**Who needs it**

Integrators who build bench cells for dispensing, marking, inspecting and handling small parts. They want a finished three-axis linear gantry module, not single axes that they must align themselves. They supply the tool, table, guard and control cabinet.

**Targets**

- 300 gantries a year, sold beside our single linear axes; shared pieces are welcome
- Payload 5 kg on the vertical axis
- Travel at least 380 mm front to back, 380 mm across, 125 mm up and down
- Top speed 2 m/s, 0.5 m/s and 0.25 m/s in that order
- Repeatability at the tool ±0.1 mm
- Room swept in all positions, without tool: 1,000 mm wide, 1,150 mm deep, 600 mm high
- Mass up to 35 kg, so that two people can lift it

**What it fits**

- Table: flat within 0.05 mm in 500 mm, drilled to our plan, open underneath
- Cabinet: three servo drives on 220 V, 1,200 W together
- Motors: the integrators' standard 400 W type, 1.27 N m rated and 3.8 N m peak at 3,000 rpm. Flange 60 mm square, pilot 50 × 3 mm, four M5 on a 70 mm circle, shaft 14 × 30 mm. A version with brake exists.
- One air hose or lead of the user's, 4 mm thick, led as far as the vertical axis

**Use and safety**

- Dry, indoors, light dust, inside a guard
- Guides and drives covered; slots for moving parts are accepted
- Greasing with the covers on
- The load stays up when power fails
- The fastest axis may hit its end at full speed without breaking anything
- No plug fits a wrong socket

**Maker**

A mid-sized builder of machine axes with machining, sheet-metal, finishing and assembly departments, and regular suppliers of castings, mouldings, forgings, profiles, motion parts, cable and electronics.

---

## What the speeds and the payload ask

All three motors turn at 3,000 rpm, or 50 turns a second. So front to back (X) needs 40 mm a turn, across (Y) 10 mm and vertical (Z) 5 mm.

I estimate 22 kg moving on X with the payload, about 11 kg of it on the cross slide. The worst cases are:

- X at peak thrust: 535 N / 22 kg = 24 m/s². Everything on the bridge feels this.
- X hitting its end: ½ × 22 × 2² = 44 J.
- Z without power: 5.7 kg, or 56 N, wants to fall.

## Choosing the frame and the drives

| Question | Chosen | Alternative | Why it loses |
|---|---|---|---|
| Carrying the beam | Two base modules, 700 mm apart | One base, beam cantilevered | 11 kg × 9.81 × 0.5 m = 54 N m of roll on a 15 mm rail, 3.6 kN across its raceways |
| Far side of X | Driven | Trailing | With the slide at that end, 357 N × 0.7 m = 250 N m of yaw on two pairs of blocks 58 mm apart: 2.2 kN each |
| Driving both sides | One motor, link shaft | Two motors | Needs a fourth drive |
| X transmission | Toothed belts | Ball screws | Two 40 mm leads, and still a bevel box on each side to tie them |
| Y transmission | Ball screw, motor in line | Belt | At 120 mm a pulley turn it needs a 12:1 reducer on the moving bridge |
| Vertical axis | Fixed body, moving carriage | Moving body | 514 + 140 = 654 mm high, over the limit |

## Getting the belts past the link shaft

The X motor lies in line with the left module, but the link shaft crosses it. A sealed 3:1 bevel gearbox turns the corner. Its through shaft carries the left pulley and drives the right one through the link shaft. Pulleys of 24 teeth at 5 mm pitch move 120 mm a turn, so 40 mm a motor turn.

| Axis | Rated / peak thrust at 90 % | Needed | What limits it |
|---|---|---|---|
| X | 1.27 × 3 × 0.9 / 0.0191 = 180 N / 535 N | 22 kg at up to 24 m/s² | Gearbox: 10.2 of 11 N m peak; in braking at least 3.8 × 3 = 11.4, so its drive must be set lower |
| Y | 2π × 1.27 × 0.9 / 0.010 = about 715 N / 2,140 N | 11 kg at 5 m/s² = 55 N | Bearing pair clamped with about 3.3 kN |
| Z | 1,400 N / 4,200 N | 5.7 kg × (9.8 + 5) = 84 N | Drive set to 2,100 N to spare the bearings |

The standing belt pull of 2 × 250 = 500 N stays below the gearbox's 600 N. Peak thrust toward the rear adds up to 330 N when the carriage is near the pulley. Those 830 N last only moments but exceed the rating, so the gearbox must give way to one rated for them, and that one be tested. With the cross slide at the right, two thirds of the thrust goes through the link shaft: 357 N × 0.0191 m = 6.8 N m, against 12 N m peak for its disc couplings. The shaft is 15 mm thick and 620 mm long. It twists about 0.011 rad, which alone makes the right belt lag 0.2 mm at peak acceleration; the belt catches up as the thrust falls.

Bare, the shaft would turn in the open for 600 mm between the modules. A hood of 1.5 mm sheet covers it and both couplings, down to 4 mm above the table; at its ends it leaves 17 mm for the sensors' leads. Eight M3 screws hold its tabs to the slots in the modules' inner walls. It's folded up to 0.5 mm short, and the screws draw the tabs to the walls. Even with the X buffers squeezed, the carriages stay 4 mm clear of it.

## Fitting guides and screws into a closed channel

One body section, 100 mm wide and 57 mm high with its lid, serves X and Y; only the X lids have a rib underneath. The carriages' ears come out through slots between wall and lid, and the lid stays still.

X has one 15 mm rail beside the belt. Y has two 12 mm rails with the screw between them. Blocks of size 15 would reach 31 mm, above the screw's axis at 30 mm, and the carriage could no longer grip the nut past its middle. Z is 62 mm wide, with two blocks on one 12 mm rail.

Each screw is held by two angular-contact bearings at the motor end and floats at the other.

The bridge is a back plate on edge, 12 × 101 mm. Alone it sags 108 × 700³ / (48 × 69,000 × 1.03 × 10⁶) = 0.01 mm. The cross module is bolted to its front.

## Stopping at the ends

X needs 2² / (2 × 24) = 0.083 m to brake, more than lies beyond its travel. The controller therefore slows it to 0.5 m/s for the last 20 mm. If that fails, two 20 × 25 mm polyurethane buffers meet dowelled stop blocks. I estimate 9.5 mm of squeeze and 4.7 kN each, still to be tested. But with the cross slide at one end, two thirds of the energy can fall on one buffer: 9.5 × √(4/3) = 11 mm, even without the motor's push, and only 10 mm are free. So the stops must move inward, for which the travel has 40 mm to spare.

## Materials and processes at 300 a year

| Pieces | Material | Process | What it asks of the shape |
|---|---|---|---|
| Bodies, lids | 6063-T6 | Extruded, sawn, milled | Constant section; X and Y bodies use 600 m a year |
| Carriages | 6061-T6 | Extruded, sawn, milled | Ears and deck in the section; seats and holes cut after |
| End and motor plates, motor spacer, bearing blocks and cheeks, saddles, gussets, back plate, YZ plate, Y chain arm | 6061-T6 | Milled | Flat outlines, few holdings |
| Belt clamps, idler and stop blocks, coupling housing | 6061-T6 | Milled from bar | Plain steps |
| Shafts, collars | C45 | Turned; bearing seats ground | Steps from the ends |
| Idler rollers | 6061-T6 | Turned | A bearing seat at each end |
| Bearing retainers | S355 | Laser-cut | Flat, 4 mm |
| Trays, shaft cover, flags | DC01 | Laser-cut, folded | One thickness |
| X chain arm | S235 | Laser-cut, folded | 3 mm |

Guides, screws, gearbox, belts, pulleys, couplings, motors, sensors and cable chains are bought.

## Leading the cables

The X chain (63 mm wide, radius 38 mm) runs outside the left module. The Y chain (51 mm, radius 48 mm) runs behind the beam. The thickest cable is 7 mm, so all cable must accept a moving bend of 5 diameters, or 35 mm. Each chain keeps a 4 mm lane free for the user. Power, brake and encoder plugs have unlike keyed inserts. Keyed alike at the connector box, a cabinet lead of one axis would enter another's socket, so there the keys of X, Y and Z stand 60° apart.

## Assembling it square, and servicing it

1. Build each module aside, with its first rail against a milled shoulder; Y's second rail is set parallel to the first.
2. Bolt and pin the left module to the table. Put in the link shaft and stand the right module beside it, screws loose. Fit the X tray with the connector box.
3. Dowel the bridge to the left carriage only and screw it to both. Run it end to end so that it sets the right module parallel. Then bolt and pin that module, clamp the shaft and screw on its cover.
4. Fit the cross module. One dowel has a round hole and the other a slot, since their spacing scatters. Then fit the X chain arm and the Y tray.
5. Fit the vertical module, the Y chain arm, chains and cables.

Twelve nipples in the carriages' ears feed ten blocks and two nuts. A screw in each front plate tensions its belt. With the X lids and its own cover off, the link shaft lifts out once its couplings slide back. With the bridge on, an X lid comes out forward, after its front plate.

## Check against the brief

The model doesn't yet have the changes needed before release: a stronger gearbox, a torque limit on the X drive and X stops further in. At the motors, its power and encoder connectors are still keyed alike on X, Y and Z.

| Target | Verdict |
|---|---|
| Payload 5 kg | Met by the drive: 84 N against 1,400 N. Stiffness on the single Z rail to be tested |
| Travel | Met: 420 × 430 × 140 mm, against 380 × 380 × 125 |
| Speed | Met at 3,000 rpm: 2, 0.5 and 0.25 m/s; X slows near its ends |
| Repeatability ±0.1 mm | To be tested; gearbox play and belt stretch decide it. The gearbox's order must first limit its play: 36 arcminutes at the pulley are 0.2 mm |
| Swept room | Met: 891 × about 1,043 × 514 mm of 1,000 × 1,150 × 600, without the cabinet's plugs, which have 109 mm of width left |
| Mass 35 kg | About 32 kg estimated, with 0.9 kg for the shaft's cover; to be weighed |
| Table, motors, three drives | Met: eight M5 and two dowels per base, from below; motor flange 60, pilot 50, M5 on 70, shaft 14 × 30 mm; 3 × 400 W |
| User's hose | Met as far as the vertical axis |
| Covers | Met: guides, belts, screws and the link shaft are covered, with open slots |
| Greasing | Met, with the covers on |
| Load stays up | Met: spring-applied brake; the load asks 56 × 0.005 / 2π = 0.045 N m, and brakes of this motor size hold about its rated 1.27 N m |
| End impact | Missed by the estimate: 11 mm of squeeze, 10 mm free. To be tested once the stops are moved |
| Plugs | Missed in part: no plug fits a socket of another kind, nor another axis's socket at the box, but at the motors like plugs of two axes can be swapped, which could open the Z brake with its motor on another drive and drop the load. Before release, the power and encoder connectors of X, Y and Z must each get a key of their own there too; whether the standard motors' sockets can take one has still to be settled with their supplier |

Weak spots I accept:

- With the bridge at the front, the X chain's loop stands about 187 mm ahead of the base modules. It sets the swept depth.
- The slots let fine dust in, so the blocks and nuts rely on their wipers.
- The small chain radii rule out ordinary chain cable.
- The Z motor is far stronger than its load, the price of one motor type.

One I don't accept: at peak thrust the belt can load the gearbox beyond its radial rating. It stays open until a stronger one is found.

design.py (build123d, millimetres) builds the pieces and their assembly, and ends with product, the parts list, where each made piece names the folder of its shop programs. Its other words: bodies: what moves as one, the first standing still; joins: how the copies of a body hold; joints: a tree, each at 0 in the pose drawn; loops: pins that close a linkage; couples: gears, screws, belts and cables; cables: drawn only; order: each copy with the way it comes from, and how far; show: about six seconds of the product at work; stands: false if it is held, hung or bolted down; mounted: what a wall, door or bench holds; carries: the load of its use; yearly: how many are made in a year; spec: the ratings, loads, sizes and flows of such a product; drives: what moves each axis; tools: tool points with their payload; unit: two parts of one bought reducer or screw. Part 1 of 3:

FILE: design.py
"""XYZ gantry of enclosed linear modules: two belt modules on one link shaft (X), and ball screw modules across (Y) and upright (Z).

A module's pieces are drawn with x along its travel toward the motor, y across it and z up from its underside.
"""
import math
from collections import defaultdict, namedtuple
from dataclasses import dataclass

from build123d import *


# ---------------------------------------------------------------- layout
SPAN = 700  # between the middles of the base modules
BRIDGE_Y, SLIDE_X, LIFT_Z = 385, 72, 234  # where the carriages stand
X_LENGTH, Y_LENGTH, Z_LENGTH = 678, 644, 344  # bodies, without their end plates
Y_START, Z_START = 304, 32  # the far ends of the cross and upright bodies
X_RANGE, Y_RANGE, Z_RANGE = (-262, 158), (-275, 155), (-128, 12)  # strokes of 420, 430 and 140, ending 2 to 4 short of the buffers

# ---------------------------------------------------------------- the modules' section
WIDE, NARROW = 50, 31  # half widths
WALL, WALL_TOP, FLOOR, SEAT = 8, 44, 8.5, 7  # the floor is milled down to SEAT under rails and blocks
SLOT_Z, SLOT_LIP = 28, 1.6  # T-slot for M3 nuts in each wall
LID_UNDER, LID_TOP, LID_LIP, LID_Y = 55, 57, 52, 26
RIB_W, RIB_UNDER, RIB_ENDS = 4, 47, (1, 600)  # a rib under the long level lids keeps their sag to 0.3
END_T, MOTOR_PLATE_T, PLATE_FOOT = 10, 12, 0.2  # the plates stay clear of the face that a module is bolted to
PORT_IN, PORT_Z, Z_MOTOR_PORTS = 4, (5, 36.5), (4.5, (4.5, 20))  # screws of the end plates; those of the Z motor plate pass beside its pilot
END_PIN_Y, END_PIN_Z, END_PIN_IN = 16, 3.7, 7  # dowels of the plates that carry a motor or a bearing
AXIS = 30  # height of motor, screw and pulleys in the wide modules
CARRIAGE, DECK, EAR_UNDER, EAR_TOP, EAR_OUT = 110, 51, 45, 58, 4
TOOL_FACE = 61  # the ears of Z: a tool passes 1.8 over the lid's screws
EAR_SCREW, EAR_SIDE_Z = 45, 51.5
GALLERY_D, GALLERY_Z, GALLERY_PAST, DROP_D, NIPPLE_THREAD = 3.3, 48, 1.5, 2.5, 4  # grease ways in the carriages
Buffer = namedtuple("Buffer", "d length stud stud_length")
BUFFER, LONG_BUFFER, Z_BUFFER, X_BUFFER = Buffer(12, 6, 4, 4.5), Buffer(8, 18, 4, 4.5), Buffer(12, 8, 4, 4.5), Buffer(20, 25, 6, 7.5)

# ---------------------------------------------------------------- 60 mm servo frame: pilot 50, M5 on a circle of 70, shaft 14
FLANGE, FLANGE_T, FLANGE_R, PILOT, PILOT_L, BOLT_CIRCLE, MOTOR_SHAFT, MOTOR_SHAFT_L = 60, 8, 4, 50, 3, 70, 14, 30
MOTOR_FLATS, SOCKET_FACE, MOTOR_L, BRAKE_MOTOR_L = 59, 31, 92, 120
POWER_AT, BRAKE_AT, ENCODER_BACK = 43, 78, 12  # sockets, from the flange; the encoder's from the rear face
PLUG_H, PLUG_NOSE, PLUG_TURN = 10, 12, {"X": 0, "Y": 90, "Z": -90}
INSERTS = {"Motor plug": (7, 7), "Brake plug": (10, 4), "Encoder plug": (8.5, 5.5)}  # each enters only its own socket, and one way round
INSERT_L, INSERT_KEY, INSERT_PLAY = 4, 1.5, 0.1
HOUSING_L, HOUSING_CORNER, SPACER_T, COUPLING_ROOM = 64, 14.5, 14, 36  # the motors of X and Y stand off their plates
HUB_D, HUB_L, JAW_GAP, SPIDER_BORE, HUB_SCREW, HUB_SEAT = 30, 11, 13, 10.5, 10.5, 4  # jaw couplings of size 14: each shaft ends flush with its hub

# ---------------------------------------------------------------- belt drive of X
SHAFT_X, IDLER_X, BELT_Y = 625, 25, 32
BELT_PITCH, BELT_W, BELT_BACK, PULLEY_TEETH = 5, 15, 1.7, 24  # HTD 5M, tensioned to 250 N a run
PULLEY_R, TOOTH_R, TOOTH_SINK, GROOVE_R = 18.5, 1.4, 0.65, 1.5
PULLEY_W, PULLEY_WEB, ROLLER_R, ROLLER_FLANGE, ROLLER_RIM, ROLLER_BORE = 18, 2, 16.45, 20, 1, 19
BUSH_D, BUSH_L = 22, 13  # a cone locking bush holds each pulley without play: 20 N m, against 7 at the peak
GEAR_RATIO, GEARBOX, GEARBOX_BOLTS, GEARBOX_NECK, GEARBOX_PILOT, GEARBOX_PILOT_L, INPUT_D = 3, 45, 36, 35, 40, 20, 10
SHAFT_D, SHAFT_ENDS, COLLAR_D, END_FLOAT = 12, (-37, BELT_Y + PULLEY_W / 2), 16, 0.2
CHEEK_L, CHEEK_T, CHEEK_TOP, CHEEK_Y = 40, 10, 49, 12
IDLER_L, IDLER_FOOT, IDLER_TOP, IDLER_PLAY, IDLER_SLOTS, IDLER_SLOT_W = 32, 16.5, 41, 0.05, (-25, -14), 6
TENSION_SCREW, TAKE_UP, AXLE_COLLAR_D = (15, 20), 4, 13.5  # one tooth of the belt takes 2.5, its tension 0.7
POST_X, POST_Y, LEAD_HOLE_X, LEAD_HOLE_Z, NOTCH_R = 671, 35, 659, 16, 19
CLAMP_L, CLAMP_X, CLAMP_HEEL, CLAMP_SCREW_Y, CLAMP_PITCH, CLAMP_FOOT, CLAMP_TOP = 50, 28, 3.5, 9, 16, 45, 53
KEEL_L, KEEL_Y, KEEL_UNDER, KEEL_BUFFER = 16, (-3, 22), 9, (10, 19)  # a keel under each carriage carries its buffers
STOP_L, STOP_TOP, STOP_SCREW, STOP_Y, STOP_GAP = 32, 29, 10, 15, 2
DISC_D, DISC_HUB, DISC_GAP = 34, 12, 3
LINK_D, LINK_L, LINK_END = 15, SPAN + 2 * (SHAFT_ENDS[0] - DISC_GAP), 26  # both couplings slide back along its ends, and it lifts out
COVER_SIDE, COVER_Z, COVER_NUT, COVER_TAB, COVER_LEADS = 20.25, (4, 50.75), 38, (52.5, 5), (275, 17)  # its hood stays 2.5 clear of the couplings, and lets the sensors' leads pass under its ends

# ---------------------------------------------------------------- bridge
SADDLE_T, BACK_T, BACK_L, YZ_T, PLATE_R = 10, 12, 796, 12, 2
BEAM_GAP = 1  # between the cross module and the saddles, and between its motor and the back plate
BACK_H = 2 * WIDE + BEAM_GAP
BEAM_Z = EAR_TOP + SADDLE_T + BEAM_GAP + WIDE
BEAM_BACK = BRIDGE_Y - BACK_T / 2
Z_BACK = BEAM_BACK - EAR_TOP - YZ_T
GUSSET_T, GUSSET_OUT = 10, 17
GUSSET = [(0, 0), (46, 0), (46, 10), (32, 70), (10, BACK_H), (0, BACK_H)]
GUSSET_FOOT, GUSSET_BACK, BACK_FOOT, BACK_PINS, ARM_SCREWS = (20, 36), (30, 70), (-18, 4, 26), (-30, 38), (-20, 20)
DOWEL_PLAY, DOWEL_SLOT_DEPTH = 1, 9  # the cross module's far dowel stands in a slot that points at the other, with this play each way

# ---------------------------------------------------------------- chains, trays, sensors
LINK_PITCH, LINK_H, LINK_WALL, LINK_PIN, DIVIDER = 32, 23, 2.5, 9, 1.6
BRACKET_STUD, BRACKET_FLOOR, BRACKET_PAD = (19, 10), 2.5, 0.5
SHEET, FLAG_T, FLAG_W, FLAG_SCREW, SENSOR_SCREW, SENSOR_FOOT = 1.5, 1, 24, 8.5, 9.5, 3.5
X_SENSORS, Y_SENSORS, Z_SENSORS = (82, 293, 528), (105, 309), (86, 177)  # along each body
FLAG_AT = {"X": -18, "Y": 41, "Z": 25}  # along each carriage: a limit sensor trips 1 past the stroke, and is set in its slot
SWITCH_D, SWITCH_PITCH, SWITCH_IN, SWITCH_OUT = 5, 0.5, 9, 8.8  # plunger switches at the motor ends open 0.5 past the stroke and 2.5 before the buffer; Y stops in 2.2
SWITCH_TAIL, SWITCH_LEAD, SWITCH_HOLE = 20, 11, 6
SENSOR_LEAD, SENSOR_GAP_Z = (0, -12, 9), 13.5
X_CHAIN_X, Y_CHAIN_Y, Y_TRAY_TOP = -442, 423, 90
X_TRAY_Y, X_TRAY_W, X_TRAY_NUTS = (90, 500), 80, (130, 460)
BOX_Y, BOX_SIZE, BOX_EAR, EARTH_STUD, LUG_T, LUG_WIRE = 350, (66, 120, 54), 68, (-26, 440), 0.8, (0, -10, 2)
SOCKET_PITCH, SOCKET_ROWS = 28, (24, 45)  # the plugs pass over the rim of the tray
JUNCTION_X, JUNCTION_Z, JUNCTION_SIZE, JUNCTION_PITCH, JUNCTION_PORT, JUNCTION_GLAND = -335, 125, (30, 60, 18), 9, 10, 6
Y_TRAY_X, Y_TRAY_FLANGE, Y_TRAY_WEB, Y_TRAY_SCREWS = (-280, 330), (-118, 190), 120, (-100, -10, 80, 170)
X_ARM_Y, X_ARM_FLANGE, X_ARM_EDGE, X_ARM_T = (-102, 50), -38, -9, 3
Y_ARM_X, Y_ARM_Y, Y_ARM_RISER, Y_ARM_SCREWS, Y_ARM_T, Y_FOOT_T = (16, 54), (-6.5, 120), (8, 14), (34, 50.5), 6, 4
X_ARM_EARTHS, Y_ARM_EARTH = ((-65, 20), (-65, 40)), (35, 45)

# ---------------------------------------------------------------- catalogue sizes
PITCH = {2: 0.4, 3: 0.5, 4: 0.7, 5: 0.8, 6: 1}
CLEAR = {2: 2.4, 3: 3.4, 4: 4.5, 5: 5.5}
COUNTERBORE = {3: 6.2, 4: 8, 5: 9.5}
DRILL_POINT, REAM_STOCK, LEAD_IN = 118, 0.2, 0.5
PRESS, SLIP = 0.02, 0.02  # holes under and over size for dowels (m6) and bearing rings (N7)
JOURNAL, PROUD = 0.005, 0.6  # journals over size (k5); the screws' fixed bearings stand proud, so that the retainers clamp even a pair that is 0.5 under width
Bearing = namedtuple("Bearing", "bore outside width")
B698, B6900, B6001 = Bearing(8, 19, 6), Bearing(10, 22, 6), Bearing(12, 28, 8)
B708, B7001 = Bearing(8, 22, 7), Bearing(12, 28, 8)
Guide = namedtuple("Guide", "w h screw sink pitch block_w block_h block_l under holes thread port")
GUIDE_15 = Guide(15, 12.5, 4, 5.3, 60, 34, 24, 56.8, 4.5, 26, 6, (22.5, 11))  # sizes of EGH15CA, greased from the top
GUIDE_12 = Guide(12, 8, 3, 4.5, 25, 27, 13, 45.4, 3, 20, 3.6, (19, 9.5))  # sizes of MGN12H, greased from the top
X_RAIL_Y, X_RAIL_START, X_RAIL_L, X_BLOCKS = -24, 42, 560, (-29, 29)
Nut = namedtuple("Nut", "d length flange flats flange_t circle screw used oil oil_angle")  # bodies, flanges and hole patterns of SFU1610 and SFU1205


@dataclass(frozen=True)
class ScrewModule:
    name: str
    half: float
    length: float
    axis: float
    d: float
    lead: float
    nut: Nut
    fixed: Bearing
    floating: Bearing
    tail: float
    locknut: float
    rails: tuple
    rail_start: float
    rail_length: float
    blocks: tuple
    block_half: float
    retainer: tuple
    buffer_y: float
    lid_y: float
    mounts: tuple
    pins: tuple
    block_face: float
    plate_t: float
    spacer: float

    @property
    def motor_face(self):
        return self.length + self.plate_t + self.spacer

    @property
    def coupling(self):
        return self.motor_face - MOTOR_SHAFT_L - JAW_GAP - HUB_L

    @property
    def block_t(self):
        return 2 * self.fixed.width + 4

    @property
    def thread_end(self):
        return self.block_face + COLLAR_L + self.locknut + 1


COLLAR_L, RETAINER_T, RETAINER_R, RETAINER_GAP, BLOCK_SEAT, MOUNT_IN, CLIP_X = 5, 4, 8, 1, 47, 13, 246
Y = ScrewModule("Y", WIDE, Y_LENGTH, AXIS, d=16, lead=10, nut=Nut(28, 47, 48, 40, 10, 38, 5, (0, 45, 135, 180), 30, -30), fixed=B7001, floating=B6900, tail=10, locknut=8,
                rails=(-27, 27), rail_start=20, rail_length=540, blocks=(-25, 25), block_half=32.5, retainer=(19, 9), buffer_y=28.5, lid_y=LID_Y,
                mounts=(42, 182, 322, 462, 612), pins=(112, 532), block_face=591, plate_t=MOTOR_PLATE_T, spacer=SPACER_T)
Z = ScrewModule("Z", NARROW, Z_LENGTH, 36, d=12, lead=5, nut=Nut(22, 27, 42, 30, 8, 32, 4, (45, 135, 225, 315), 19, 0), fixed=B708, floating=B698, tail=6, locknut=6,
                rails=(0,), rail_start=30, rail_length=245, blocks=(-14, 32), block_half=20, retainer=(15.5, 7), buffer_y=-16, lid_y=10,
                mounts=(57, 117), pins=(73, 101), block_face=296, plate_t=18, spacer=0)
X_MOTOR_FACE = X_LENGTH + MOTOR_PLATE_T + HOUSING_L
INPUT_END = X_MOTOR_FACE - MOTOR_SHAFT_L - JAW_GAP
WIDTHS = {"power": 7, "encoder": 6, "signals": 5.5, "brake": 4, "tool": 4, "divider": DIVIDER}


def cable_d(name):
    return WIDTHS.get(name.split()[-1], 2.8)


def lanes(width, names):
    """Places across a chain, with equal gaps of a tenth of a cable or more. The lane "tool" is left free for the user's air hose or lead."""
    inside, widths = width - 4 * LINK_WALL, [cable_d(name) for name in names]
    gap = (inside - sum(widths)) / (len(names) + 1)
    return {name: (k + 1) * gap + sum(widths[:k]) + widths[k] / 2 - inside / 2 for k, name in enumerate(names)}


# A chain starts at its fixed pin, runs along the x of its plane, bends up and comes back to `end`.
Chain = namedtuple("Chain", "name plane width radius bend links end way fixed moving lanes")
X_CHAIN_W, Y_CHAIN_W = 63, 51
X_CHAIN = Chain("X", Plane((X_CHAIN_X, 173, SHEET + LINK_H / 2), (0, -1, 0), (0, 0, 1)), X_CHAIN_W, 38, 50, 18, -100, -1, "frame", "bridge",
                lanes(X_CHAIN_W, ["bridge earth", "Z encoder", "signals", "Y encoder", "tool", "divider", "Z brake", "Z power", "Y power"]))
Y_CHAIN = Chain("Y", Plane((100, Y_CHAIN_Y, Y_TRAY_TOP + LINK_H / 2), (1, 0, 0), (0, 0, 1)), Y_CHAIN_W, 48, 39, 14, 25, 1, "bridge", "cross slide",
                lanes(Y_CHAIN_W, ["Z power", "Z brake", "divider", "tool", "Z switch", "Z limit", "Z home", "Z encoder", "slide earth"]))

UP, DOWN, AHEAD, BACK, LEFT, RIGHT = (0, 0, 1), (0, 0, -1), (1, 0, 0), (-1, 0, 0), (0, 1, 0), (0, -1, 0)
HANG, STAND = (Align.CENTER, Align.CENTER, Align.MAX), (Align.CENTER, Align.CENTER, Align.MIN)
BOTH = (-1, 1)


# ================================================================ features
# kind: drill, counterbore and countersink go through; tap and ream are blind unless "through"; a gallery is drilled blind; a seat is bored; a recess is milled.
Holes = namedtuple("Holes", "kind d at way depth sink fine", defaults=(0, 0))


def pilot(holes):
    """Diameter and depth of the drill that goes before a tap or a reamer."""
    if holes.kind == "gallery":
        return holes.d, holes.depth
    if holes.kind.startswith("tap"):
        pitch = holes.fine or PITCH[holes.d]
        return holes.d - pitch, holes.depth + 3 * pitch
    return round(holes.d) - REAM_STOCK, holes.depth + (1 if holes.kind.endswith("through") else 0.5)


def cut_holes(table):
    for h in table.values():
        with Locations(*[Plane(at, z_dir=-Vector(h.way)) for at in h.at]):
            Cylinder((CLEAR[h.d] if h.kind.startswith("counter") else h.d) / 2, h.depth, align=HANG, mode=Mode.SUBTRACT)
            if h.kind == "counterbore":
                Cylinder(COUNTERBORE[h.d] / 2, h.sink, align=HANG, mode=Mode.SUBTRACT)
            if h.kind == "countersink":
                Cone(h.d / 2, h.d / 2 + h.sink, h.sink, align=HANG, mode=Mode.SUBTRACT)
            if h.kind.split()[0] in ("seat", "ream"):
                Cone(h.d / 2 - LEAD_IN, h.d / 2 + LEAD_IN, 2 * LEAD_IN, align=HANG, mode=Mode.SUBTRACT)
            if h.kind in ("tap", "ream", "gallery"):
                d, depth = pilot(h)
                Cylinder(d / 2, depth, align=HANG, mode=Mode.SUBTRACT)
                with Locations((0, 0, -depth)):
                    Cone(0, d / 2, d / 2 / math.tan(math.radians(DRILL_POINT / 2)), align=HANG, mode=Mode.SUBTRACT)


def mirrored(side):
    """A whole outline from its right side."""
    return [*side, *[(-a, b) for a, b in reversed(side)]]


def outline(points, plane, radius=0):
    with BuildSketch(plane) as sketch:
        with BuildLine():
            Polyline(*points, close=True)
        make_face()
        if radius:
            fillet(sketch.vertices(), radius)
    return sketch.sketch


def block(xs, ys, zs, mode=Mode.ADD):
    with Locations((sum(xs) / 2, sum(ys) / 2, sum(zs) / 2)):
        Box(abs(xs[1] - xs[0]), abs(ys[1] - ys[0]), abs(zs[1] - zs[0]), mode=mode)


def rod(d, z0, z1, mode=Mode.ADD):
    with Locations((0, 0, (z0 + z1) / 2)):
        Cylinder(d / 2, abs(z1 - z0), mode=mode)


def cross_plate(points, thickness, holes):
    """A plate that stands across a module, from x = 0."""
    with BuildPart() as plate:
        extrude(outline(points, Plane.YZ), thickness, dir=AHEAD)
        cut_holes(holes)
    return plate.part


def turned(profile):
    with BuildPart() as piece:
        revolve(outline(profile, Plane.XZ), Axis.Z)
    return piece.part


def folded(line, thickness, plane):
    """Section of sheet along a centre line; the inside radius is one thickness."""
    with BuildSketch(plane) as section:
        with BuildLine():
            FilletPolyline(*line, radius=1.5 * thickness)
        trace(line_width=thickness)
    return section.sketch


# ================================================================ bodies and lids
def body_section(half):
    lip, root, inner = half - SLOT_LIP, half - 5, half - WALL
    side = [(half - 0.5, 0), (half, 0.5), (half, 9), (half - 1, 10), (half, 11),
            (half, SLOT_Z - 1.7), (lip, SLOT_Z - 1.7), (lip, SLOT_Z - 3.2), (root, SLOT_Z - 3.2), (root, SLOT_Z + 3.2), (lip, SLOT_Z + 3.2), (lip, SLOT_Z + 1.7), (half, SLOT_Z + 1.7),
            (half, WALL_TOP), (half - 3, WALL_TOP), (inner, WALL_TOP - 5)]
    if half == NARROW:
        return mirrored(side + [(inner, FLOOR)])
    return mirrored(side + [(inner, 24), (half - 4, 20), (half - 4, FLOOR + 4), (inner, FLOOR), (9, FLOOR), (9, 6), (8, 5)])


def ports(half, x, inset=PORT_IN, heights=PORT_Z):
    return [(x, s * (half - inset), z) for s in BOTH for z in heights]


def end_pins(x):
    return [(x, s * END_PIN_Y, END_PIN_Z) for s in BOTH]


def rail_holes(guide, length):
    count = (length - 20) // guide.pitch + 1
    return [length / 2 + (k - (count - 1) / 2) * guide.pitch for k in range(count)]


def mounts(half, xs):
    return [(x, s * (half - MOUNT_IN), 0) for x in xs for s in BOTH]


def mount_pins(m):
    return [(x, s * (m.half - MOUNT_IN), 0) for x, s in zip(m.pins, BOTH)]


def port_holes(half, length):
    return {"far end plate": Holes("tap", 4, ports(half, 0), AHEAD, 12),
            "motor end plate": Holes("tap", 4, ports(half, length), BACK, 12) if half == WIDE else Holes("tap", 3, ports(half, length, *Z_MOTOR_PORTS), BACK, 12)}


def end_dowels(x):
    return Holes("ream", 4 - PRESS, end_pins(x), BACK if x else AHEAD, END_PIN_IN)


FOOT_SCREW, FOOT_PIN, FOOT_SINK = 15, 6, 4.4
X_MOUNTS, X_MOUNT_Y, TABLE_PINS = (40, 220, 400, 580), 43, (130, 490)  # the table's screws come up outside belt and blocks
X_STOPS = [BRIDGE_Y - END_T + end + s * (KEEL_L / 2 + X_BUFFER.length + STOP_GAP + STOP_L / 2) for s, end in zip(BOTH, X_RANGE)]
X_SEAT = (X_RAIL_Y - GUIDE_15.w / 2, GEARBOX / 2)  # one shoulder locates the rail, and both guide the idler block
Y_SEAT = (Y.rails[0] - GUIDE_12.w / 2, Y.rails[1] + GUIDE_12.w / 2 + 0.5)  # the second rail is clocked from the first
Z_SEAT, Z_POCKET_R = (-GUIDE_12.w / 2, GUIDE_12.w / 2 + 2), 6.5
Z_POCKET = (Z.block_face - Z.block_t - Z_POCKET_R, Z.block_half + 1)


def x_body_holes(side):
    holes = {"rail": Holes("tap through", 4, [(X_RAIL_START + x, side * X_RAIL_Y, SEAT) for x in rail_holes(GUIDE_15, X_RAIL_L)], DOWN, SEAT),
             "table": Holes("tap through", 5, [(x, s * X_MOUNT_Y, 0) for x in X_MOUNTS for s in BOTH], UP, FLOOR + 4),
             "table dowels": Holes("ream through", 5 + SLIP, [(x, side * STOP_Y, 0) for x in TABLE_PINS], UP, SEAT),
             "stops": Holes("tap through", 5, [(x + s * STOP_SCREW, side * STOP_Y, SEAT) for x in X_STOPS for s in BOTH], DOWN, SEAT),
             "stop dowels": Holes("ream through", 5 - PRESS, [(x, side * STOP_Y, 0) for x in X_STOPS], UP, SEAT),
             "idler block": Holes("tap through", 5, [(IDLER_X, side * y, SEAT) for y in IDLER_SLOTS], DOWN, SEAT),
             "lid posts": Holes("tap through", 4, [(POST_X, s * POST_Y, FLOOR) for s in BOTH], DOWN, FLOOR),
             **port_holes(WIDE, X_LENGTH)}
    if side > 0:
        holes["motor end dowels"] = end_dowels(X_LENGTH)
        holes["leads in"] = Holes("drill", 10, [(LEAD_HOLE_X, -WIDE, LEAD_HOLE_Z)], LEFT, WALL)
        holes["leads out"] = Holes("drill", 10, [(LEAD_HOLE_X, WIDE, LEAD_HOLE_Z)], RIGHT, WALL)
    else:
        cheeks = [s * (CHEEK_Y + CHEEK_T / 2) for s in BOTH]
        holes["cheeks"] = Holes("counterbore", 4, [(SHAFT_X + s * FOOT_SCREW, y, 0) for y in cheeks for s in BOTH], UP, SEAT, FOOT_SINK)
        holes["cheek dowels"] = Holes("ream through", 4 + SLIP, [(SHAFT_X + s * FOOT_PIN, y, 0) for y in cheeks for s in BOTH], UP, SEAT)
    return holes


def x_body(side):
    """side 1 is the left module, -1 the right: the belt lies outboard, the rail inboard."""
    with BuildPart() as body:
        extrude(outline(body_section(WIDE), Plane.YZ), X_LENGTH, dir=AHEAD)
        block((0, X_LENGTH), [side * y for y in X_SEAT], (SEAT, FLOOR), Mode.SUBTRACT)
        with BuildSketch(Plane.XZ.offset(side * WIDE)):  # notch for the link shaft's coupling
            with Locations((SHAFT_X, AXIS + NOTCH_R)):
                SlotCenterToCenter(2 * NOTCH_R, 2 * NOTCH_R, rotation=90)
        extrude(amount=WALL, both=True, mode=Mode.SUBTRACT)
        cut_holes(x_body_holes(side))
    return body.part


def make_x_body_left():
    return x_body(1)


def make_x_body_right():
    return x_body(-1)


def block_feet(m, x, z):
    return [(x + m.block_t / 2 + a * m.block_t / 4, s * (m.block_half - 5), z) for a in BOTH for s in BOTH]


def block_pins(m, x, z):
    return [(x + m.block_t / 2, s * (m.block_half - 14), z) for s in BOTH]


def screw_body_holes(m):
    start = m.block_face - m.block_t
    return {"rail": Holes("tap through", 3, [(m.rail_start + x, y, SEAT) for y in m.rails for x in rail_holes(GUIDE_12, m.rail_length)], DOWN, SEAT),
            "mounting": Holes("tap through", 5, mounts(m.half, m.mounts + (CLIP_X,) * (m is Z)), UP, FLOOR),
            "mounting dowels": Holes("ream through", 5 - PRESS, mount_pins(m), UP, FLOOR),
            "bearing block": Holes("counterbore", 4, block_feet(m, start, 0), UP, SEAT, FOOT_SINK),
            "block dowels": Holes("ream through", 4 + SLIP, block_pins(m, start, 0), UP, SEAT),
            "switch lead": Holes("drill", SWITCH_HOLE, [(m.block_face + SWITCH_LEAD, -m.buffer_y, 0)], UP, FLOOR),
            "far end dowels": end_dowels(0), "motor end dowels": end_dowels(m.length), **port_holes(m.half, m.length)}


def make_y_body():
    with BuildPart() as body:
        extrude(outline(body_section(WIDE), Plane.YZ), Y_LENGTH, dir=AHEAD)
        block((0, Y_LENGTH), Y_SEAT, (SEAT, FLOOR), Mode.SUBTRACT)
        cut_holes(screw_body_holes(Y))
    return body.part


def make_z_body():
    with BuildPart() as body:
        extrude(outline(body_section(NARROW), Plane.YZ), Z_LENGTH, dir=AHEAD)
        block((0, Z_LENGTH), Z_SEAT, (SEAT, FLOOR), Mode.SUBTRACT)
        with BuildSketch(Plane.XY.offset(SEAT)):  # seat of the bearing block
            with Locations((Z_LENGTH, 0)):
                RectangleRounded(2 * (Z_LENGTH - Z_POCKET[0]), 2 * Z_POCKET[1], Z_POCKET_R)
        extrude(amount=FLOOR - SEAT, mode=Mode.SUBTRACT)
        cut_holes(screw_body_holes(Z))
    return body.part


def lid_section(half, ribbed=False):
    edge = half - WALL
    rib = [(RIB_W / 2, RIB_UNDER), (RIB_W / 2, LID_UNDER)] if ribbed else []
    return mirrored(rib + [(edge - 3.2, LID_UNDER), (edge - 2, LID_UNDER - 1.2), (edge - 2, LID_LIP), (edge, LID_LIP), (edge, LID_TOP - 2.4), (edge - 2.4, LID_TOP)])


def lid_holes(*pairs):
    return {"screws": Holes("drill", CLEAR[4], [(x, s * y, LID_TOP) for x, y in pairs for s in BOTH], DOWN, LID_TOP - LID_UNDER)}


LID_HOLES = {"X": lid_holes((-END_T / 2, LID_Y), (POST_X, POST_Y)), **{m.name: lid_holes((-END_T / 2, m.lid_y), (m.block_face - m.block_t / 2, m.lid_y)) for m in (Y, Z)}}


def lid(half, length, holes):
    with BuildPart() as cover:
        extrude(outline(lid_section(half), Plane.YZ.offset(-END_T)), length + END_T, dir=AHEAD)
        cut_holes(holes)
    return cover.part


def make_x_lid():
    with BuildPart() as cover:
        extrude(outline(lid_section(WIDE, ribbed=True), Plane.YZ.offset(-END_T)), X_LENGTH + END_T, dir=AHEAD)
        for ends in zip((-END_T, X_LENGTH), RIB_ENDS):  # the rib stops short of the front plate and the gearbox
            block(ends, (-RIB_W, RIB_W), (RIB_UNDER, LID_UNDER), Mode.SUBTRACT)
        cut_holes(LID_HOLES["X"])
    return cover.part


def make_y_lid():
    return lid(WIDE, Y_LENGTH, LID_HOLES["Y"])


def make_z_lid():
    return lid(NARROW, Z_LENGTH, LID_HOLES["Z"])


# ================================================================ end plates
def end_outline(half):
    return mirrored([(half, PLATE_FOOT), (half, WALL_TOP), (half - 14.5, LID_UNDER)])


def shouldered(half, bottom, top, corner):
    return mirrored([(half, bottom), (half, top - corner), (half - corner, top)])


def end_holes(half, lid_y):
    return {"body": Holes("drill", CLEAR[4], ports(half, END_T), BACK, END_T), "lid": Holes("tap", 4, [(END_T / 2, s * lid_y, LID_UNDER) for s in BOTH], DOWN, 7.2)}


X_FRONT_HOLES = {**end_holes(WIDE, LID_Y), "tension screw": Holes("drill", CLEAR[5], [(END_T, *TENSION_SCREW)], BACK, END_T)}
REAR_OUTLINE = shouldered(WIDE, PLATE_FOOT, LID_TOP, 10)
REAR_HOLES = {"body": Holes("drill", CLEAR[4], ports(WIDE, MOTOR_PLATE_T), BACK, MOTOR_PLATE_T)}
MOTOR_OUTLINE = {WIDE: shouldered(WIDE, PLATE_FOOT, AXIS + FLANGE / 2, 12), NARROW: shouldered(NARROW, PLATE_FOOT, Z.axis + FLANGE / 2, 2)}
MOTOR_BOLTS = [(a * BOLT_CIRCLE / math.sqrt(8), b * BOLT_CIRCLE / math.sqrt(8)) for a in BOTH for b in BOTH]
GEARBOX_SCREWS = [(a * GEARBOX_BOLTS / 2, b * GEARBOX_BOLTS / 2) for a in BOTH for b in BOTH]
X_MOTOR_PLATE_HOLES = {"gearbox pilot": Holes("seat through", GEARBOX_PILOT, [(MOTOR_PLATE_T, 0, AXIS)], BACK, MOTOR_PLATE_T),
                       "gearbox": Holes("counterbore", 4, [(MOTOR_PLATE_T, y, AXIS + z) for y, z in GEARBOX_SCREWS], BACK, MOTOR_PLATE_T, FOOT_SINK),
                       "motor": Holes("tap through", 5, [(MOTOR_PLATE_T, y, AXIS + z) for y, z in MOTOR_BOLTS], BACK, MOTOR_PLATE_T),
                       "dowels": Holes("ream through", 4 + SLIP, end_pins(MOTOR_PLATE_T), BACK, MOTOR_PLATE_T), **REAR_HOLES}
HOUSING_OUTLINE = mirrored([(FLANGE / 2 - HOUSING_CORNER, -FLANGE / 2), (FLANGE / 2, HOUSING_CORNER - FLANGE / 2), (FLANGE / 2, FLANGE / 2 - HOUSING_CORNER), (FLANGE / 2 - HOUSING_CORNER, FLANGE / 2)])
HOUSING_HOLES = {"gearbox pilot": Holes("seat through", GEARBOX_PILOT, [(HOUSING_L, 0, 0)], BACK, HOUSING_L),  # it centres the motor on the gearbox itself
                 "motor pilot": Holes("seat", PILOT, [(HOUSING_L, 0, 0)], BACK, PILOT_L + 1)}
SPACER_HOLES = {"coupling": Holes("recess", COUPLING_ROOM, [(0, 0, SPACER_T)], DOWN, SPACER_T + PILOT_L),
                "motor pilot": Holes("seat", PILOT, [(0, 0, SPACER_T)], DOWN, PILOT_L + 1),
                "motor": Holes("drill", CLEAR[5], [(x, y, SPACER_T) for x, y in MOTOR_BOLTS], DOWN, SPACER_T)}


def screw_end_holes(m):
    """On Z the nut's flange meets two buffers, in line with the plate's upper screws."""
    return {"floating bearing": Holes("seat", m.floating.outside, [(END_T, 0, m.axis)], BACK, m.floating.width + 1),
            "buffer": Holes("tap", 4, [(END_T, s * m.buffer_y, m.axis) for s in (BOTH if m is Z else [1])], BACK, BUFFER.stud_length + 1.2),
            "dowels": Holes("ream", 4 + SLIP, end_pins(END_T), BACK, 5.5), **end_holes(m.half, m.lid_y)}


def motor_plate_holes(m):
    t = m.plate_t
    return {"coupling": Holes("recess", COUPLING_ROOM, [(t, 0, m.axis)], BACK, t),
            "motor pilot": Holes("seat", PILOT, [(t, 0, m.axis)], BACK, PILOT_L + 1),
            "motor": Holes("tap through", 5, [(t, y, m.axis + z) for y, z in MOTOR_BOLTS], BACK, t),
            "dowels": Holes("ream through", 4 + SLIP, end_pins(t), BACK, t),
            "body": REAR_HOLES["body"] if m is Y else Holes("counterbore", 3, ports(m.half, t, *Z_MOTOR_PORTS), BACK, t, t - 8)}


def make_x_front_plate():
    return cross_plate(end_outline(WIDE), END_T, X_FRONT_HOLES)


def make_x_rear_plate():
    return cross_plate(REAR_OUTLINE, MOTOR_PLATE_T, REAR_HOLES)


def make_y_end_plate():
    return cross_plate(end_outline(WIDE), END_T, screw_end_holes(Y))


def make_z_end_plate():
    return cross_plate(end_outline(NARROW), END_T, screw_end_holes(Z))


def make_x_motor_plate():
    return cross_plate(MOTOR_OUTLINE[WIDE], MOTOR_PLATE_T, X_MOTOR_PLATE_HOLES)


def make_motor_plate():
    return cross_plate(MOTOR_OUTLINE[WIDE], Y.plate_t, motor_plate_holes(Y))


def make_z_motor_plate():
    return cross_plate(MOTOR_OUTLINE[NARROW], Z.plate_t, motor_plate_holes(Z))


def make_coupling_housing():
    return cross_plate(HOUSING_OUTLINE, HOUSING_L, HOUSING_HOLES)


def make_motor_spacer():
    with BuildPart() as spacer:
        with BuildSketch():
            RectangleRounded(FLANGE, FLANGE, FLANGE_R)
        extrude(amount=SPACER_T)
        rod(PILOT - SLIP, -PILOT_L, 0)
        chamfer(spacer.faces().sort_by(Axis.Z)[0].edges(), LEAD_IN)
        cut_holes(SPACER_HOLES)
    return spacer.part


# ================================================================ carriages: their ears come out between wall and lid
X_UNDER, SCREW_UNDER, BELT_BED = SEAT + GUIDE_15.block_h, SEAT + GUIDE_12.block_h, AXIS + PULLEY_R
BELT_EDGES = (BELT_Y - BELT_W / 2, BELT_Y + BELT_W / 2)
BELT_GROOVES = [k * BELT_PITCH - CARRIAGE / 2 for k in range(CARRIAGE // BELT_PITCH + 1)]
CLAMP_HOLES = {"screws": Holes("countersink", 4, [(k * CLAMP_PITCH, CLAMP_SCREW_Y, CLAMP_TOP) for k in (-1, 0, 1)], DOWN, CLAMP_TOP - CLAMP_FOOT, 2.48)}
EAR_TOPS = {"X": EAR_TOP, "Y": EAR_TOP, "Z": TOOL_FACE}


def carriage_section(name, stock=0):
    half, under, top = NARROW if name == "Z" else WIDE, (X_UNDER if name == "X" else SCREW_UNDER) - stock, EAR_TOPS[name] + stock
    edge, ear, out = half - WALL - 1, half - WALL + 1, half + EAR_OUT
    side = [(edge, under), (edge, EAR_UNDER - 5.5), (edge + 5.5, EAR_UNDER), (out, EAR_UNDER), (out, top), (ear, top), (ear, DECK)]
    if name == "X":  # the belt's bed, a channel for its clamps and the lid's rib, and the keel
        inner, outer = BELT_EDGES
        bed = [(ear, BELT_BED), (outer + 1, BELT_BED - 2.5), (outer, BELT_BED - 2.5), (outer, BELT_BED), (inner, BELT_BED)]
        channel = [(inner, CLAMP_FOOT), (-CLAMP_HEEL, CLAMP_FOOT), (-CLAMP_HEEL, DECK)]
        keel = [(KEEL_Y[0], under), (KEEL_Y[0], KEEL_UNDER), (KEEL_Y[1], KEEL_UNDER), (KEEL_Y[1], under)]
        return side[:-1] + bed + channel + mirrored(side)[len(side):] + keel
    tunnel = [(5, AXIS + 9), (9, AXIS + 5), (9, under)]
    return mirrored(tunnel + side if name == "Y" else side)


def ear_screws(half, z):
    return [(a * EAR_SCREW, b * (half - 2), z) for a in BOTH for b in BOTH]


def ear_dowels(half, z):
    return [(0, s * (half - 2), z) for s in BOTH]


def ear_side(half, side, xs):
    return Holes("tap", 3, [(x, side * (half + EAR_OUT), EAR_SIDE_Z) for x in xs], (0, -side, 0), 7.5)


def ear_holes(name, half, size, flag_side):
    top = EAR_TOPS[name]
    return {"load": Holes("tap through", size, ear_screws(half, top), DOWN, top - EAR_UNDER + 1.5),
            "load dowels": Holes("ream", size - PRESS, ear_dowels(half, top), DOWN, 8),
            "flag": ear_side(half, flag_side, [FLAG_AT[name] + s * FLAG_SCREW for s in BOTH])}


def block_screws(guide, xs, ys, z):
    return [(x + a * guide.holes / 2, y + b * guide.holes / 2, z) for y in ys for x in xs for a in BOTH for b in BOTH]


def nut_screws(nut, angles):
    return [(nut.circle / 2 * math.cos(math.radians(a)), nut.circle / 2 * math.sin(math.radians(a))) for a in angles]


def screw_carriage_holes(m):
    end = -CARRIAGE / 2
    return {"blocks": Holes("counterbore", 3, block_screws(GUIDE_12, m.blocks, m.rails, DECK), DOWN, DECK - SCREW_UNDER, DECK - BLOCK_SEAT),
            "nut seat": Holes("seat", m.nut.d, [(end, 0, m.axis)], AHEAD, m.nut.length + 0.5),
            "nut": Holes("tap", m.nut.screw, [(end, y, m.axis + z) for y, z in nut_screws(m.nut, m.nut.used)], AHEAD, 2 * m.nut.screw + 1.5)}


def grease_holes(half, under, block_ports, m=None, nut_side=0):
    """From nipples in the ears, galleries run in under the deck; drops join them to the blocks' ports and the ball nut's oil hole"""
    face, holes = half + EAR_OUT, {}
    for side, ear in ((1, "left"), (-1, "right")):
        fed, way = [(x, side * y) for x, y in block_ports if side * y > 0], (0, -side, 0)
        if not fed:
            continue
        mouths = [(x, side * face, GALLERY_Z) for x, _ in fed]
        holes[f"{ear} galleries"] = Holes("gallery", GALLERY_D, mouths, way, face + GALLERY_PAST - fed[0][1])
        if side == nut_side:
            x, lean, rise = m.nut.oil - CARRIAGE / 2, math.radians(m.nut.oil_angle), GALLERY_Z - m.axis
            mouths = mouths + [(x, side * face, GALLERY_Z)]
            holes["nut gallery"] = Holes("gallery", GALLERY_D, mouths[-1:], way, round(face + GALLERY_PAST - side * rise * math.tan(lean)))
            if m is Y:  # drilled through the open tunnel, square to the seat; on Z the gallery itself opens into the seat
                holes["nut drop"] = Holes("gallery", DROP_D, [(x, 0, m.axis)], (0, math.sin(lean), math.cos(lean)), round(rise / math.cos(lean)))
        holes[f"{ear} nipples"] = Holes("tap", 4, mouths, way, NIPPLE_THREAD + 1.5)
    return {**holes, "block drops": Holes("gallery", DROP_D, [(x, y, under) for x, y in block_ports], UP, GALLERY_Z - under)}


X_PORTS = [(x + s * GUIDE_15.port[0], X_RAIL_Y - GUIDE_15.port[1]) for x, s in zip(X_BLOCKS, BOTH)]
Y_PORTS = [(x - a * GUIDE_12.port[0], y + b * GUIDE_12.port[1]) for x, a in zip(Y.blocks, BOTH) for y, b in zip(Y.rails, BOTH)]
Z_PORTS = [(x + GUIDE_12.port[0], GUIDE_12.port[1]) for x in Z.blocks]
CARRIAGE_HOLES = {
    "X": {"blocks": Holes("counterbore", 4, block_screws(GUIDE_15, X_BLOCKS, [X_RAIL_Y], DECK), DOWN, DECK - X_UNDER, 9),
          "clamps": Holes("tap", 4, [(s * CLAMP_X + x, y, CLAMP_FOOT) for s in BOTH for x, y, _ in CLAMP_HOLES["screws"].at], DOWN, 9.2),
          "buffers": Holes("tap through", X_BUFFER.stud, [(-KEEL_L / 2, *KEEL_BUFFER)], AHEAD, KEEL_L),
          **ear_holes("X", WIDE, 5, -1), **grease_holes(WIDE, X_UNDER, X_PORTS)},
    "Y": {**screw_carriage_holes(Y), **ear_holes("Y", WIDE, 5, 1), "chain arm": ear_side(WIDE, -1, [-x for x in Y_ARM_SCREWS]), **grease_holes(WIDE, SCREW_UNDER, Y_PORTS, Y, -1)},
    "Z": {"screw passage": Holes("drill", Z.d + 2, [(-CARRIAGE / 2, 0, Z.axis)], AHEAD, CARRIAGE), **screw_carriage_holes(Z), **ear_holes("Z", NARROW, 4, -1),
          **grease_holes(NARROW, SCREW_UNDER, Z_PORTS, Z, 1)}}


def make_x_carriage():
    with BuildPart() as carriage:
        extrude(outline(carriage_section("X"), Plane.YZ), CARRIAGE / 2, both=True)
        for s in BOTH:
            block((s * KEEL_L / 2, s * CARRIAGE / 2), KEEL_Y, (KEEL_UNDER, X_UNDER), Mode.SUBTRACT)
        with BuildSketch(Plane.XZ.offset(-BELT_Y)):  # grooves for the belt's teeth
            with Locations([(x, BELT_BED) for x in BELT_GROOVES]):
                SlotCenterToCenter(2 * TOOTH_SINK, 2 * GROOVE_R, rotation=90)
        extrude(amount=BELT_W / 2, both=True, mode=Mode.SUBTRACT)
        cut_holes(CARRIAGE_HOLES["X"])
    return carriage.part


def screw_carriage(name):
    with BuildPart() as carriage:
        extrude(outline(carriage_section(name), Plane.YZ), CARRIAGE / 2, both=True)
        cut_holes(CARRIAGE_HOLES[name])
    return carriage.part


def make_y_carriage():
    return screw_carriage("Y")


def make_z_carriage():
    return screw_carriage("Z")


# ================================================================ made pieces of the belt drive
CHEEK_OUTLINE = shouldered(CHEEK_L / 2, SEAT, CHEEK_TOP, 1)
CHEEK_HOLES = {"shaft": Holes("recess", B6001.outside - 4, [(CHEEK_T, 0, AXIS)], BACK, CHEEK_T),
               "bearing": Holes("seat", B6001.outside, [(CHEEK_T, 0, AXIS)], BACK, B6001.width),  # H7: it slides over the outer ring by hand
               "foot": Holes("tap", 4, [(CHEEK_T / 2, s * FOOT_SCREW, SEAT) for s in BOTH], UP, 8.5),
               "dowels": Holes("ream", 4 - PRESS, [(CHEEK_T / 2, s * FOOT_PIN, SEAT) for s in BOTH], UP, 6)}
IDLER_SIDES = (X_SEAT[0] + IDLER_PLAY, X_SEAT[1] - IDLER_PLAY)
IDLER_HOLES = {"axle": Holes("ream through", B6900.bore - PRESS, [(0, IDLER_SIDES[1], AXIS)], RIGHT, IDLER_SIDES[1]),
               "tension screw": Holes("tap through", 5, [(-IDLER_L / 2, *TENSION_SCREW)], AHEAD, IDLER_L)}
STOP_HOLES = {"screws": Holes("counterbore", 5, [(s * STOP_SCREW, STOP_Y, STOP_TOP) for s in BOTH], DOWN, STOP_TOP - SEAT, 8.7),
              "dowel": Holes("ream", 5 + SLIP, [(0, STOP_Y, SEAT)], UP, 10)}
CLAMP_ROOF, CLAMP_STEP, CLAMP_TIP = BELT_BED + BELT_BACK, BELT_EDGES[0] - 0.3, BELT_EDGES[1] - 0.5  # the roof keeps ten teeth of the belt in their grooves
CLAMP_SECTION = [(CLAMP_HEEL, CLAMP_FOOT), (CLAMP_STEP, CLAMP_FOOT), (CLAMP_STEP, CLAMP_ROOF), (CLAMP_TIP, CLAMP_ROOF), (CLAMP_TIP, CLAMP_TOP), (CLAMP_HEEL, CLAMP_TOP)]
ROLLER_RIB, ROLLER_SEAT = PULLEY_W / 2 - B6900.width, B6900.outside - PRESS / 2


def stepped(start, steps, edge=LEAD_IN):
    """Profile of a shaft from (diameter, end) steps, with both ends chamfered."""
    points, z = [], start
    for d, end in steps:
        points += [(d / 2, z), (d / 2, end)]
        z = end
    first, last = points[0][0], points[-1][0]
    return [(0, start), (first - edge, start), (first, start + edge), *points[1:-1], (last, z - edge), (last - edge, z), (0, z)]


def ring(bore, d, length, edge=0.3):
    return [(bore / 2, 0), (d / 2 - edge, 0), (d / 2, edge), (d / 2, length - edge), (d / 2 - edge, length), (bore / 2, length)]


SHAFT_SEAT, AXLE_SEAT = SHAFT_D + JOURNAL, B6900.bore + JOURNAL
SHAFT_COLLAR = CHEEK_Y - END_FLOAT / 2
SHAFT_PROFILE = stepped(SHAFT_ENDS[0], [(SHAFT_SEAT, -SHAFT_COLLAR), (COLLAR_D, SHAFT_COLLAR), (SHAFT_SEAT, SHAFT_ENDS[1])])
AXLE_PROFILE = stepped(-PULLEY_W / 2, [(AXLE_SEAT, -ROLLER_RIB), (AXLE_COLLAR_D, ROLLER_RIB), (AXLE_SEAT, BELT_Y)])
LINK_PROFILE = stepped(-LINK_L / 2, [(SHAFT_D, LINK_END - LINK_L / 2), (LINK_D, LINK_L / 2 - LINK_END), (SHAFT_D, LINK_L / 2)])
SLEEVES = {"Y collar": (B7001.bore + 0.1, 17, COLLAR_L), "Z collar": (B708.bore + 0.1, 12.5, COLLAR_L)}


def make_bearing_cheek():
    return cross_plate(CHEEK_OUTLINE, CHEEK_T, CHEEK_HOLES)


def make_pulley_shaft():
    return turned(SHAFT_PROFILE)


def make_link_shaft():
    return turned(LINK_PROFILE)


def make_idler_axle():
    return turned(AXLE_PROFILE)


def make_idler_roller():
    end, seat = PULLEY_W / 2, ROLLER_SEAT / 2
    side = [(ROLLER_BORE / 2, ROLLER_RIB), (seat, ROLLER_RIB), (seat, end - LEAD_IN), (seat + LEAD_IN, end), (ROLLER_FLANGE, end), (ROLLER_FLANGE, end - ROLLER_RIM), (ROLLER_R, end - ROLLER_RIM)]
    return turned(side + [(r, -z) for r, z in reversed(side)])


def make_idler_block():
    with BuildPart() as slider:
        block((-IDLER_L / 2, IDLER_L / 2), IDLER_SIDES, (SEAT, IDLER_FOOT))
        block((-IDLER_L / 2, IDLER_L / 2), (0, IDLER_SIDES[1]), (IDLER_FOOT, IDLER_TOP))
        with BuildSketch():  # for the screws that lock it once the belt is tight
            with Locations([(0, y) for y in IDLER_SLOTS]):
                SlotCenterToCenter(2 * TAKE_UP, IDLER_SLOT_W)
        extrude(amount=IDLER_FOOT, mode=Mode.SUBTRACT)
        cut_holes(IDLER_HOLES)
    return slider.part


def make_stop_block():
    with BuildPart() as stop:
        block((-STOP_L / 2, STOP_L / 2), KEEL_Y, (SEAT, STOP_TOP))
        cut_holes(STOP_HOLES)
    return stop.part


def make_belt_clamp():
    with BuildPart() as clamp:
        extrude(outline(CLAMP_SECTION, Plane.YZ), CLAMP_L / 2, both=True)
        cut_holes(CLAMP_HOLES)
    return clamp.part


# ================================================================ fixed ends of the ball screws
def bearing_block_outline(m):
    return shouldered(m.block_half, SEAT, LID_UNDER, 2)


def retainer_screws(m):
    return [(a * m.retainer[0], b * m.retainer[1]) for a in BOTH for b in BOTH]


def retainer_size(m):
    """Width, height and bore: it is as high as floor and lid allow, and bears on the outer rings only."""
    return 2 * m.retainer[0] + 12, 2 * (min(m.axis - SEAT, LID_UNDER - m.axis) - RETAINER_GAP), m.fixed.outside - 5


def bearing_block_holes(m):
    t = m.block_t
    return {"screw": Holes("recess", m.fixed.outside - 5, [(t, 0, m.axis)], BACK, t),
            "bearings": Holes("seat", m.fixed.outside, [(t, 0, m.axis)], BACK, 2 * m.fixed.width - PROUD),
            "retainer": Holes("tap", 3, [(t, y, m.axis + z) for y, z in retainer_screws(m)], BACK, 8),
            "buffer": Holes("tap", 4, [(0, m.buffer_y, m.axis)], AHEAD, BUFFER.stud_length + 1.2),
            "switch": Holes("tap", SWITCH_D, [(0, -m.buffer_y, m.axis)], AHEAD, SWITCH_IN + 1.5, fine=SWITCH_PITCH),
            "switch lead": Holes("drill", SWITCH_D - SWITCH_PITCH, [(t, -m.buffer_y, m.axis)], BACK, t),
            "foot": Holes("tap", 4, block_feet(m, 0, SEAT), UP, 8.5),
            "dowels": Holes("ream", 4 - PRESS, block_pins(m, 0, SEAT), UP, 6),
            "lid": Holes("tap", 4, [(t / 2, s * m.lid_y, LID_UNDER) for s in BOTH], DOWN, 7.2)}


def retainer(m):
    w, h, bore = retainer_size(m)
    with BuildPart() as plate:
        with BuildSketch():
            RectangleRounded(w, h, RETAINER_R)
            Circle(bore / 2, mode=Mode.SUBTRACT)
            with Locations(retainer_screws(m)):
                Circle(CLEAR[3] / 2, mode=Mode.SUBTRACT)
            if m is Z:  # the switch's lead passes through
                with Locations((-m.buffer_y, 0)):
                    Circle((SWITCH_D - SWITCH_PITCH) / 2, mode=Mode.SUBTRACT)
        extrude(amount=RETAINER_T)
    return plate.part


def make_y_bearing_block():
    return cross_plate(bearing_block_outline(Y), Y.block_t, bearing_block_holes(Y))


def make_z_bearing_block():
    return cross_plate(bearing_block_outline(Z), Z.block_t, bearing_block_holes(Z))


def make_y_retainer():
    return retainer(Y)


def make_z_retainer():
    return retainer(Z)


def make_y_collar():
    return turned(ring(*SLEEVES["Y collar"]))


def make_z_collar():
    return turned(ring(*SLEEVES["Z collar"]))


# ================================================================ bridge
CAP_SINK, PLATE_HALF = 5.4, WIDE + EAR_OUT
SADDLE_HOLES = {  # y points inboard, and the gusset stands toward -x
    "carriage": Holes("counterbore", 5, ear_screws(WIDE, SADDLE_T), DOWN, SADDLE_T, CAP_SINK),
    "dowels": Holes("ream through", 5 + SLIP, ear_dowels(WIDE, 0), UP, SADDLE_T),
    "bridge": Holes("counterbore", 5, [(0, -y, 0) for y in BACK_FOOT] + [(-BACK_T / 2 - x, -GUSSET_OUT, 0) for x in GUSSET_FOOT], UP, SADDLE_T, CAP_SINK),
    "bridge dowels": Holes("ream through", 5 + SLIP, [(0, -y, 0) for y in BACK_PINS], UP, SADDLE_T),
    "belt clamp access": Holes("drill", CLEAR[4], [(x, -y, SADDLE_T) for x, y, _ in CARRIAGE_HOLES["X"]["clamps"].at], DOWN, SADDLE_T),  # a key slackens the clamps with the bridge on
    "chain arm": Holes("tap", 4, [(x, -PLATE_HALF, SADDLE_T / 2) for x in ARM_SCREWS], LEFT, 8.5)}
GUSSET_HOLES = {"foot": Holes("tap", 5, [(GUSSET_T / 2, y, 0) for y in GUSSET_FOOT], UP, 13), "back": Holes("tap", 5, [(GUSSET_T / 2, 0, z) for z in GUSSET_BACK], LEFT, 12)}
BACK_MID, RELIEF_X = BACK_H - WIDE, Y_START - Y_LENGTH - MOTOR_PLATE_T
JUNCTION_HOLES = Holes("counterbore", 3, [(0, s * 24, JUNCTION_SIZE[2]) for s in BOTH], DOWN, JUNCTION_SIZE[2], 14)
FAR_DOWEL, MOTOR_DOWEL = [(Y_START - x, -BACK_T / 2, BACK_MID - y) for x, y, _ in mount_pins(Y)]

DOWEL_SLOT, DOWEL_SLOT_W = Plane(FAR_DOWEL, Vector(FAR_DOWEL) - Vector(MOTOR_DOWEL), RIGHT), 5 + SLIP
BACK_HOLES = {
    "module": Holes("counterbore", 5, [(Y_START - x, BACK_T / 2, BACK_MID - y) for x, y, _ in mounts(WIDE, Y.mounts)], RIGHT, BACK_T, CAP_SINK),
    "dowel": Holes("ream through", 5 + SLIP, [MOTOR_DOWEL], LEFT, BACK_T),
    "switch lead": Holes("drill", SWITCH_HOLE, [(Y_START - Y.block_face - SWITCH_LEAD, BACK_T / 2, BACK_MID + Y.buffer_y)], RIGHT, BACK_T),
    "right gusset": Holes("counterbore", 5, [(SPAN / 2 + GUSSET_OUT, BACK_T / 2, z) for z in GUSSET_BACK], RIGHT, BACK_T, CAP_SINK),
    "left gusset": Holes("counterbore", 5, [(-SPAN / 2 - GUSSET_OUT, BEAM_GAP - BACK_T / 2, z) for z in GUSSET_BACK], LEFT, BACK_T - BEAM_GAP, CAP_SINK),
    "saddles": Holes("tap", 5, [(s * (SPAN / 2 + x), 0, 0) for s in BOTH for x in BACK_FOOT], UP, 13),
    "saddle dowels": Holes("ream", 5 - PRESS, [(s * (SPAN / 2 + x), 0, 0) for s in BOTH for x in BACK_PINS], UP, 8),
    "sensor box": Holes("tap", 3, [(JUNCTION_X, BACK_T / 2, JUNCTION_Z - BEAM_Z + BACK_MID + y) for _, y, _ in JUNCTION_HOLES.at], RIGHT, 7),
    "tray": Holes("tap", 3, [(x, 0, BACK_H) for x in Y_TRAY_SCREWS], DOWN, 7.5)}
YZ_HOLES = {
    "carriage": Holes("counterbore", 5, ear_screws(WIDE, YZ_T), DOWN, YZ_T, CAP_SINK),
    "dowels": Holes("ream through", 5 + SLIP, ear_dowels(WIDE, 0) + [(y, BEAM_Z - Z_START - x, 0) for x, y, _ in mount_pins(Z)], UP, YZ_T),
    "module": Holes("counterbore", 5, [(y, BEAM_Z - Z_START - x, 0) for x, y, _ in mounts(NARROW, Z.mounts)], UP, YZ_T, CAP_SINK)}


def carriage_plate(thickness, holes):
    with BuildPart() as plate:
        with BuildSketch():
            RectangleRounded(CARRIAGE, 2 * PLATE_HALF, PLATE_R)
        extrude(amount=thickness)
        cut_holes(holes)
    return plate.part


def make_saddle():
    return carriage_plate(SADDLE_T, SADDLE_HOLES)


def make_yz_plate():
    return carriage_plate(YZ_T, YZ_HOLES)


def make_gusset():
    return cross_plate(GUSSET, GUSSET_T, GUSSET_HOLES)


def make_back_plate():
    with BuildPart() as plate:
        Box(BACK_L, BACK_T, BACK_H, align=STAND)
        block((-BACK_L / 2, RELIEF_X), (-BACK_T / 2, BEAM_GAP - BACK_T / 2), (0, BACK_H), Mode.SUBTRACT)  # behind the motor
        with BuildSketch(DOWEL_SLOT):
            SlotCenterToCenter(2 * DOWEL_PLAY, DOWEL_SLOT_W)
        extrude(amount=-DOWEL_SLOT_DEPTH, mode=Mode.SUBTRACT)
        chamfer(plate.edges(Select.LAST).group_by(Axis.Y)[0], LEAD_IN)
        cut_holes(BACK_HOLES)
    return plate.part


# ================================================================ trays, arms and flags; sheet is drawn along the centre line of its section
MID = SHEET / 2
X_ARM_TOP, Y_ARM_TOP, Y_ARM_FOOT, BEAM_TOP = SHEET + 2 * X_CHAIN.radius - BRACKET_PAD, Y_TRAY_TOP + 2 * Y_CHAIN.radius - BRACKET_PAD, BEAM_Z + PLATE_HALF, BEAM_Z + WIDE
X_TRAY_AT, X_ARM_AT, Y_TRAY_AT, Y_ARM_AT = (-SPAN / 2 - WIDE, 0), (-SPAN / 2 - PLATE_HALF, BRIDGE_Y), (0, BRIDGE_Y), (SLIDE_X, BEAM_BACK - EAR_SIDE_Z)
X_TRAY_LINE = [(-MID, SLOT_Z + 6), (-MID, MID), (MID - X_TRAY_W, MID), (MID - X_TRAY_W, 14)]
X_ARM_LINE = [(-X_ARM_T / 2, EAR_TOP - 2), (-X_ARM_T / 2, X_ARM_TOP - X_ARM_T / 2), (-72, X_ARM_TOP - X_ARM_T / 2)]
Y_TRAY_LINE = [(BEAM_GAP - BACK_T / 2, BEAM_TOP + MID), (8.5, BEAM_TOP + MID), (8.5, Y_TRAY_TOP - MID), (67, Y_TRAY_TOP - MID), (67, Y_TRAY_TOP + 14)]
FLAG_LINE = [(29, EAR_OUT + FLAG_T / 2), (17, EAR_OUT + FLAG_T / 2), (17, SENSOR_GAP_Z), (8, SENSOR_GAP_Z)]
BOX_STUDS = [(X_CHAIN_X, BOX_Y - BOX_EAR), (X_CHAIN_X, BOX_Y + BOX_EAR)]


def chain_studs(chain, moving):
    x = chain.end * moving - BRACKET_STUD[0]
    return [tuple(chain.plane.from_local_coords((x, s * BRACKET_STUD[1], 0)))[:2] for s in BOTH]


def within(points, origin, z):
    return [(x - origin[0], y - origin[1], z) for x, y in points]


def stud_holes(points, origin, top, thickness=SHEET):
    return Holes("drill", 4, within(points, origin, top - thickness), UP, thickness)


X_TRAY_HOLES = {"screws": Holes("drill", CLEAR[3], [(-SHEET, y + s * SENSOR_SCREW, SLOT_Z) for y in X_TRAY_NUTS for s in BOTH], AHEAD, SHEET),
                "chain": stud_holes(chain_studs(X_CHAIN, 0), X_TRAY_AT, SHEET), "box": stud_holes(BOX_STUDS, X_TRAY_AT, SHEET),
                "earth": stud_holes([(X_CHAIN_X + EARTH_STUD[0], EARTH_STUD[1])], X_TRAY_AT, SHEET)}
X_ARM_HOLES = {"screws": Holes("drill", CLEAR[4], [(-X_ARM_T, y, EAR_TOP + SADDLE_T / 2) for y in ARM_SCREWS], AHEAD, X_ARM_T),
               "chain": stud_holes(chain_studs(X_CHAIN, 1), X_ARM_AT, X_ARM_TOP, X_ARM_T), "earth": stud_holes(X_ARM_EARTHS, (0, 0), X_ARM_TOP, X_ARM_T)}
Y_TRAY_HOLES = {"screws": Holes("drill", CLEAR[3], [(x, 0, BEAM_TOP + SHEET) for x in Y_TRAY_SCREWS], DOWN, SHEET),
                "chain": stud_holes(chain_studs(Y_CHAIN, 0), Y_TRAY_AT, Y_TRAY_TOP)}
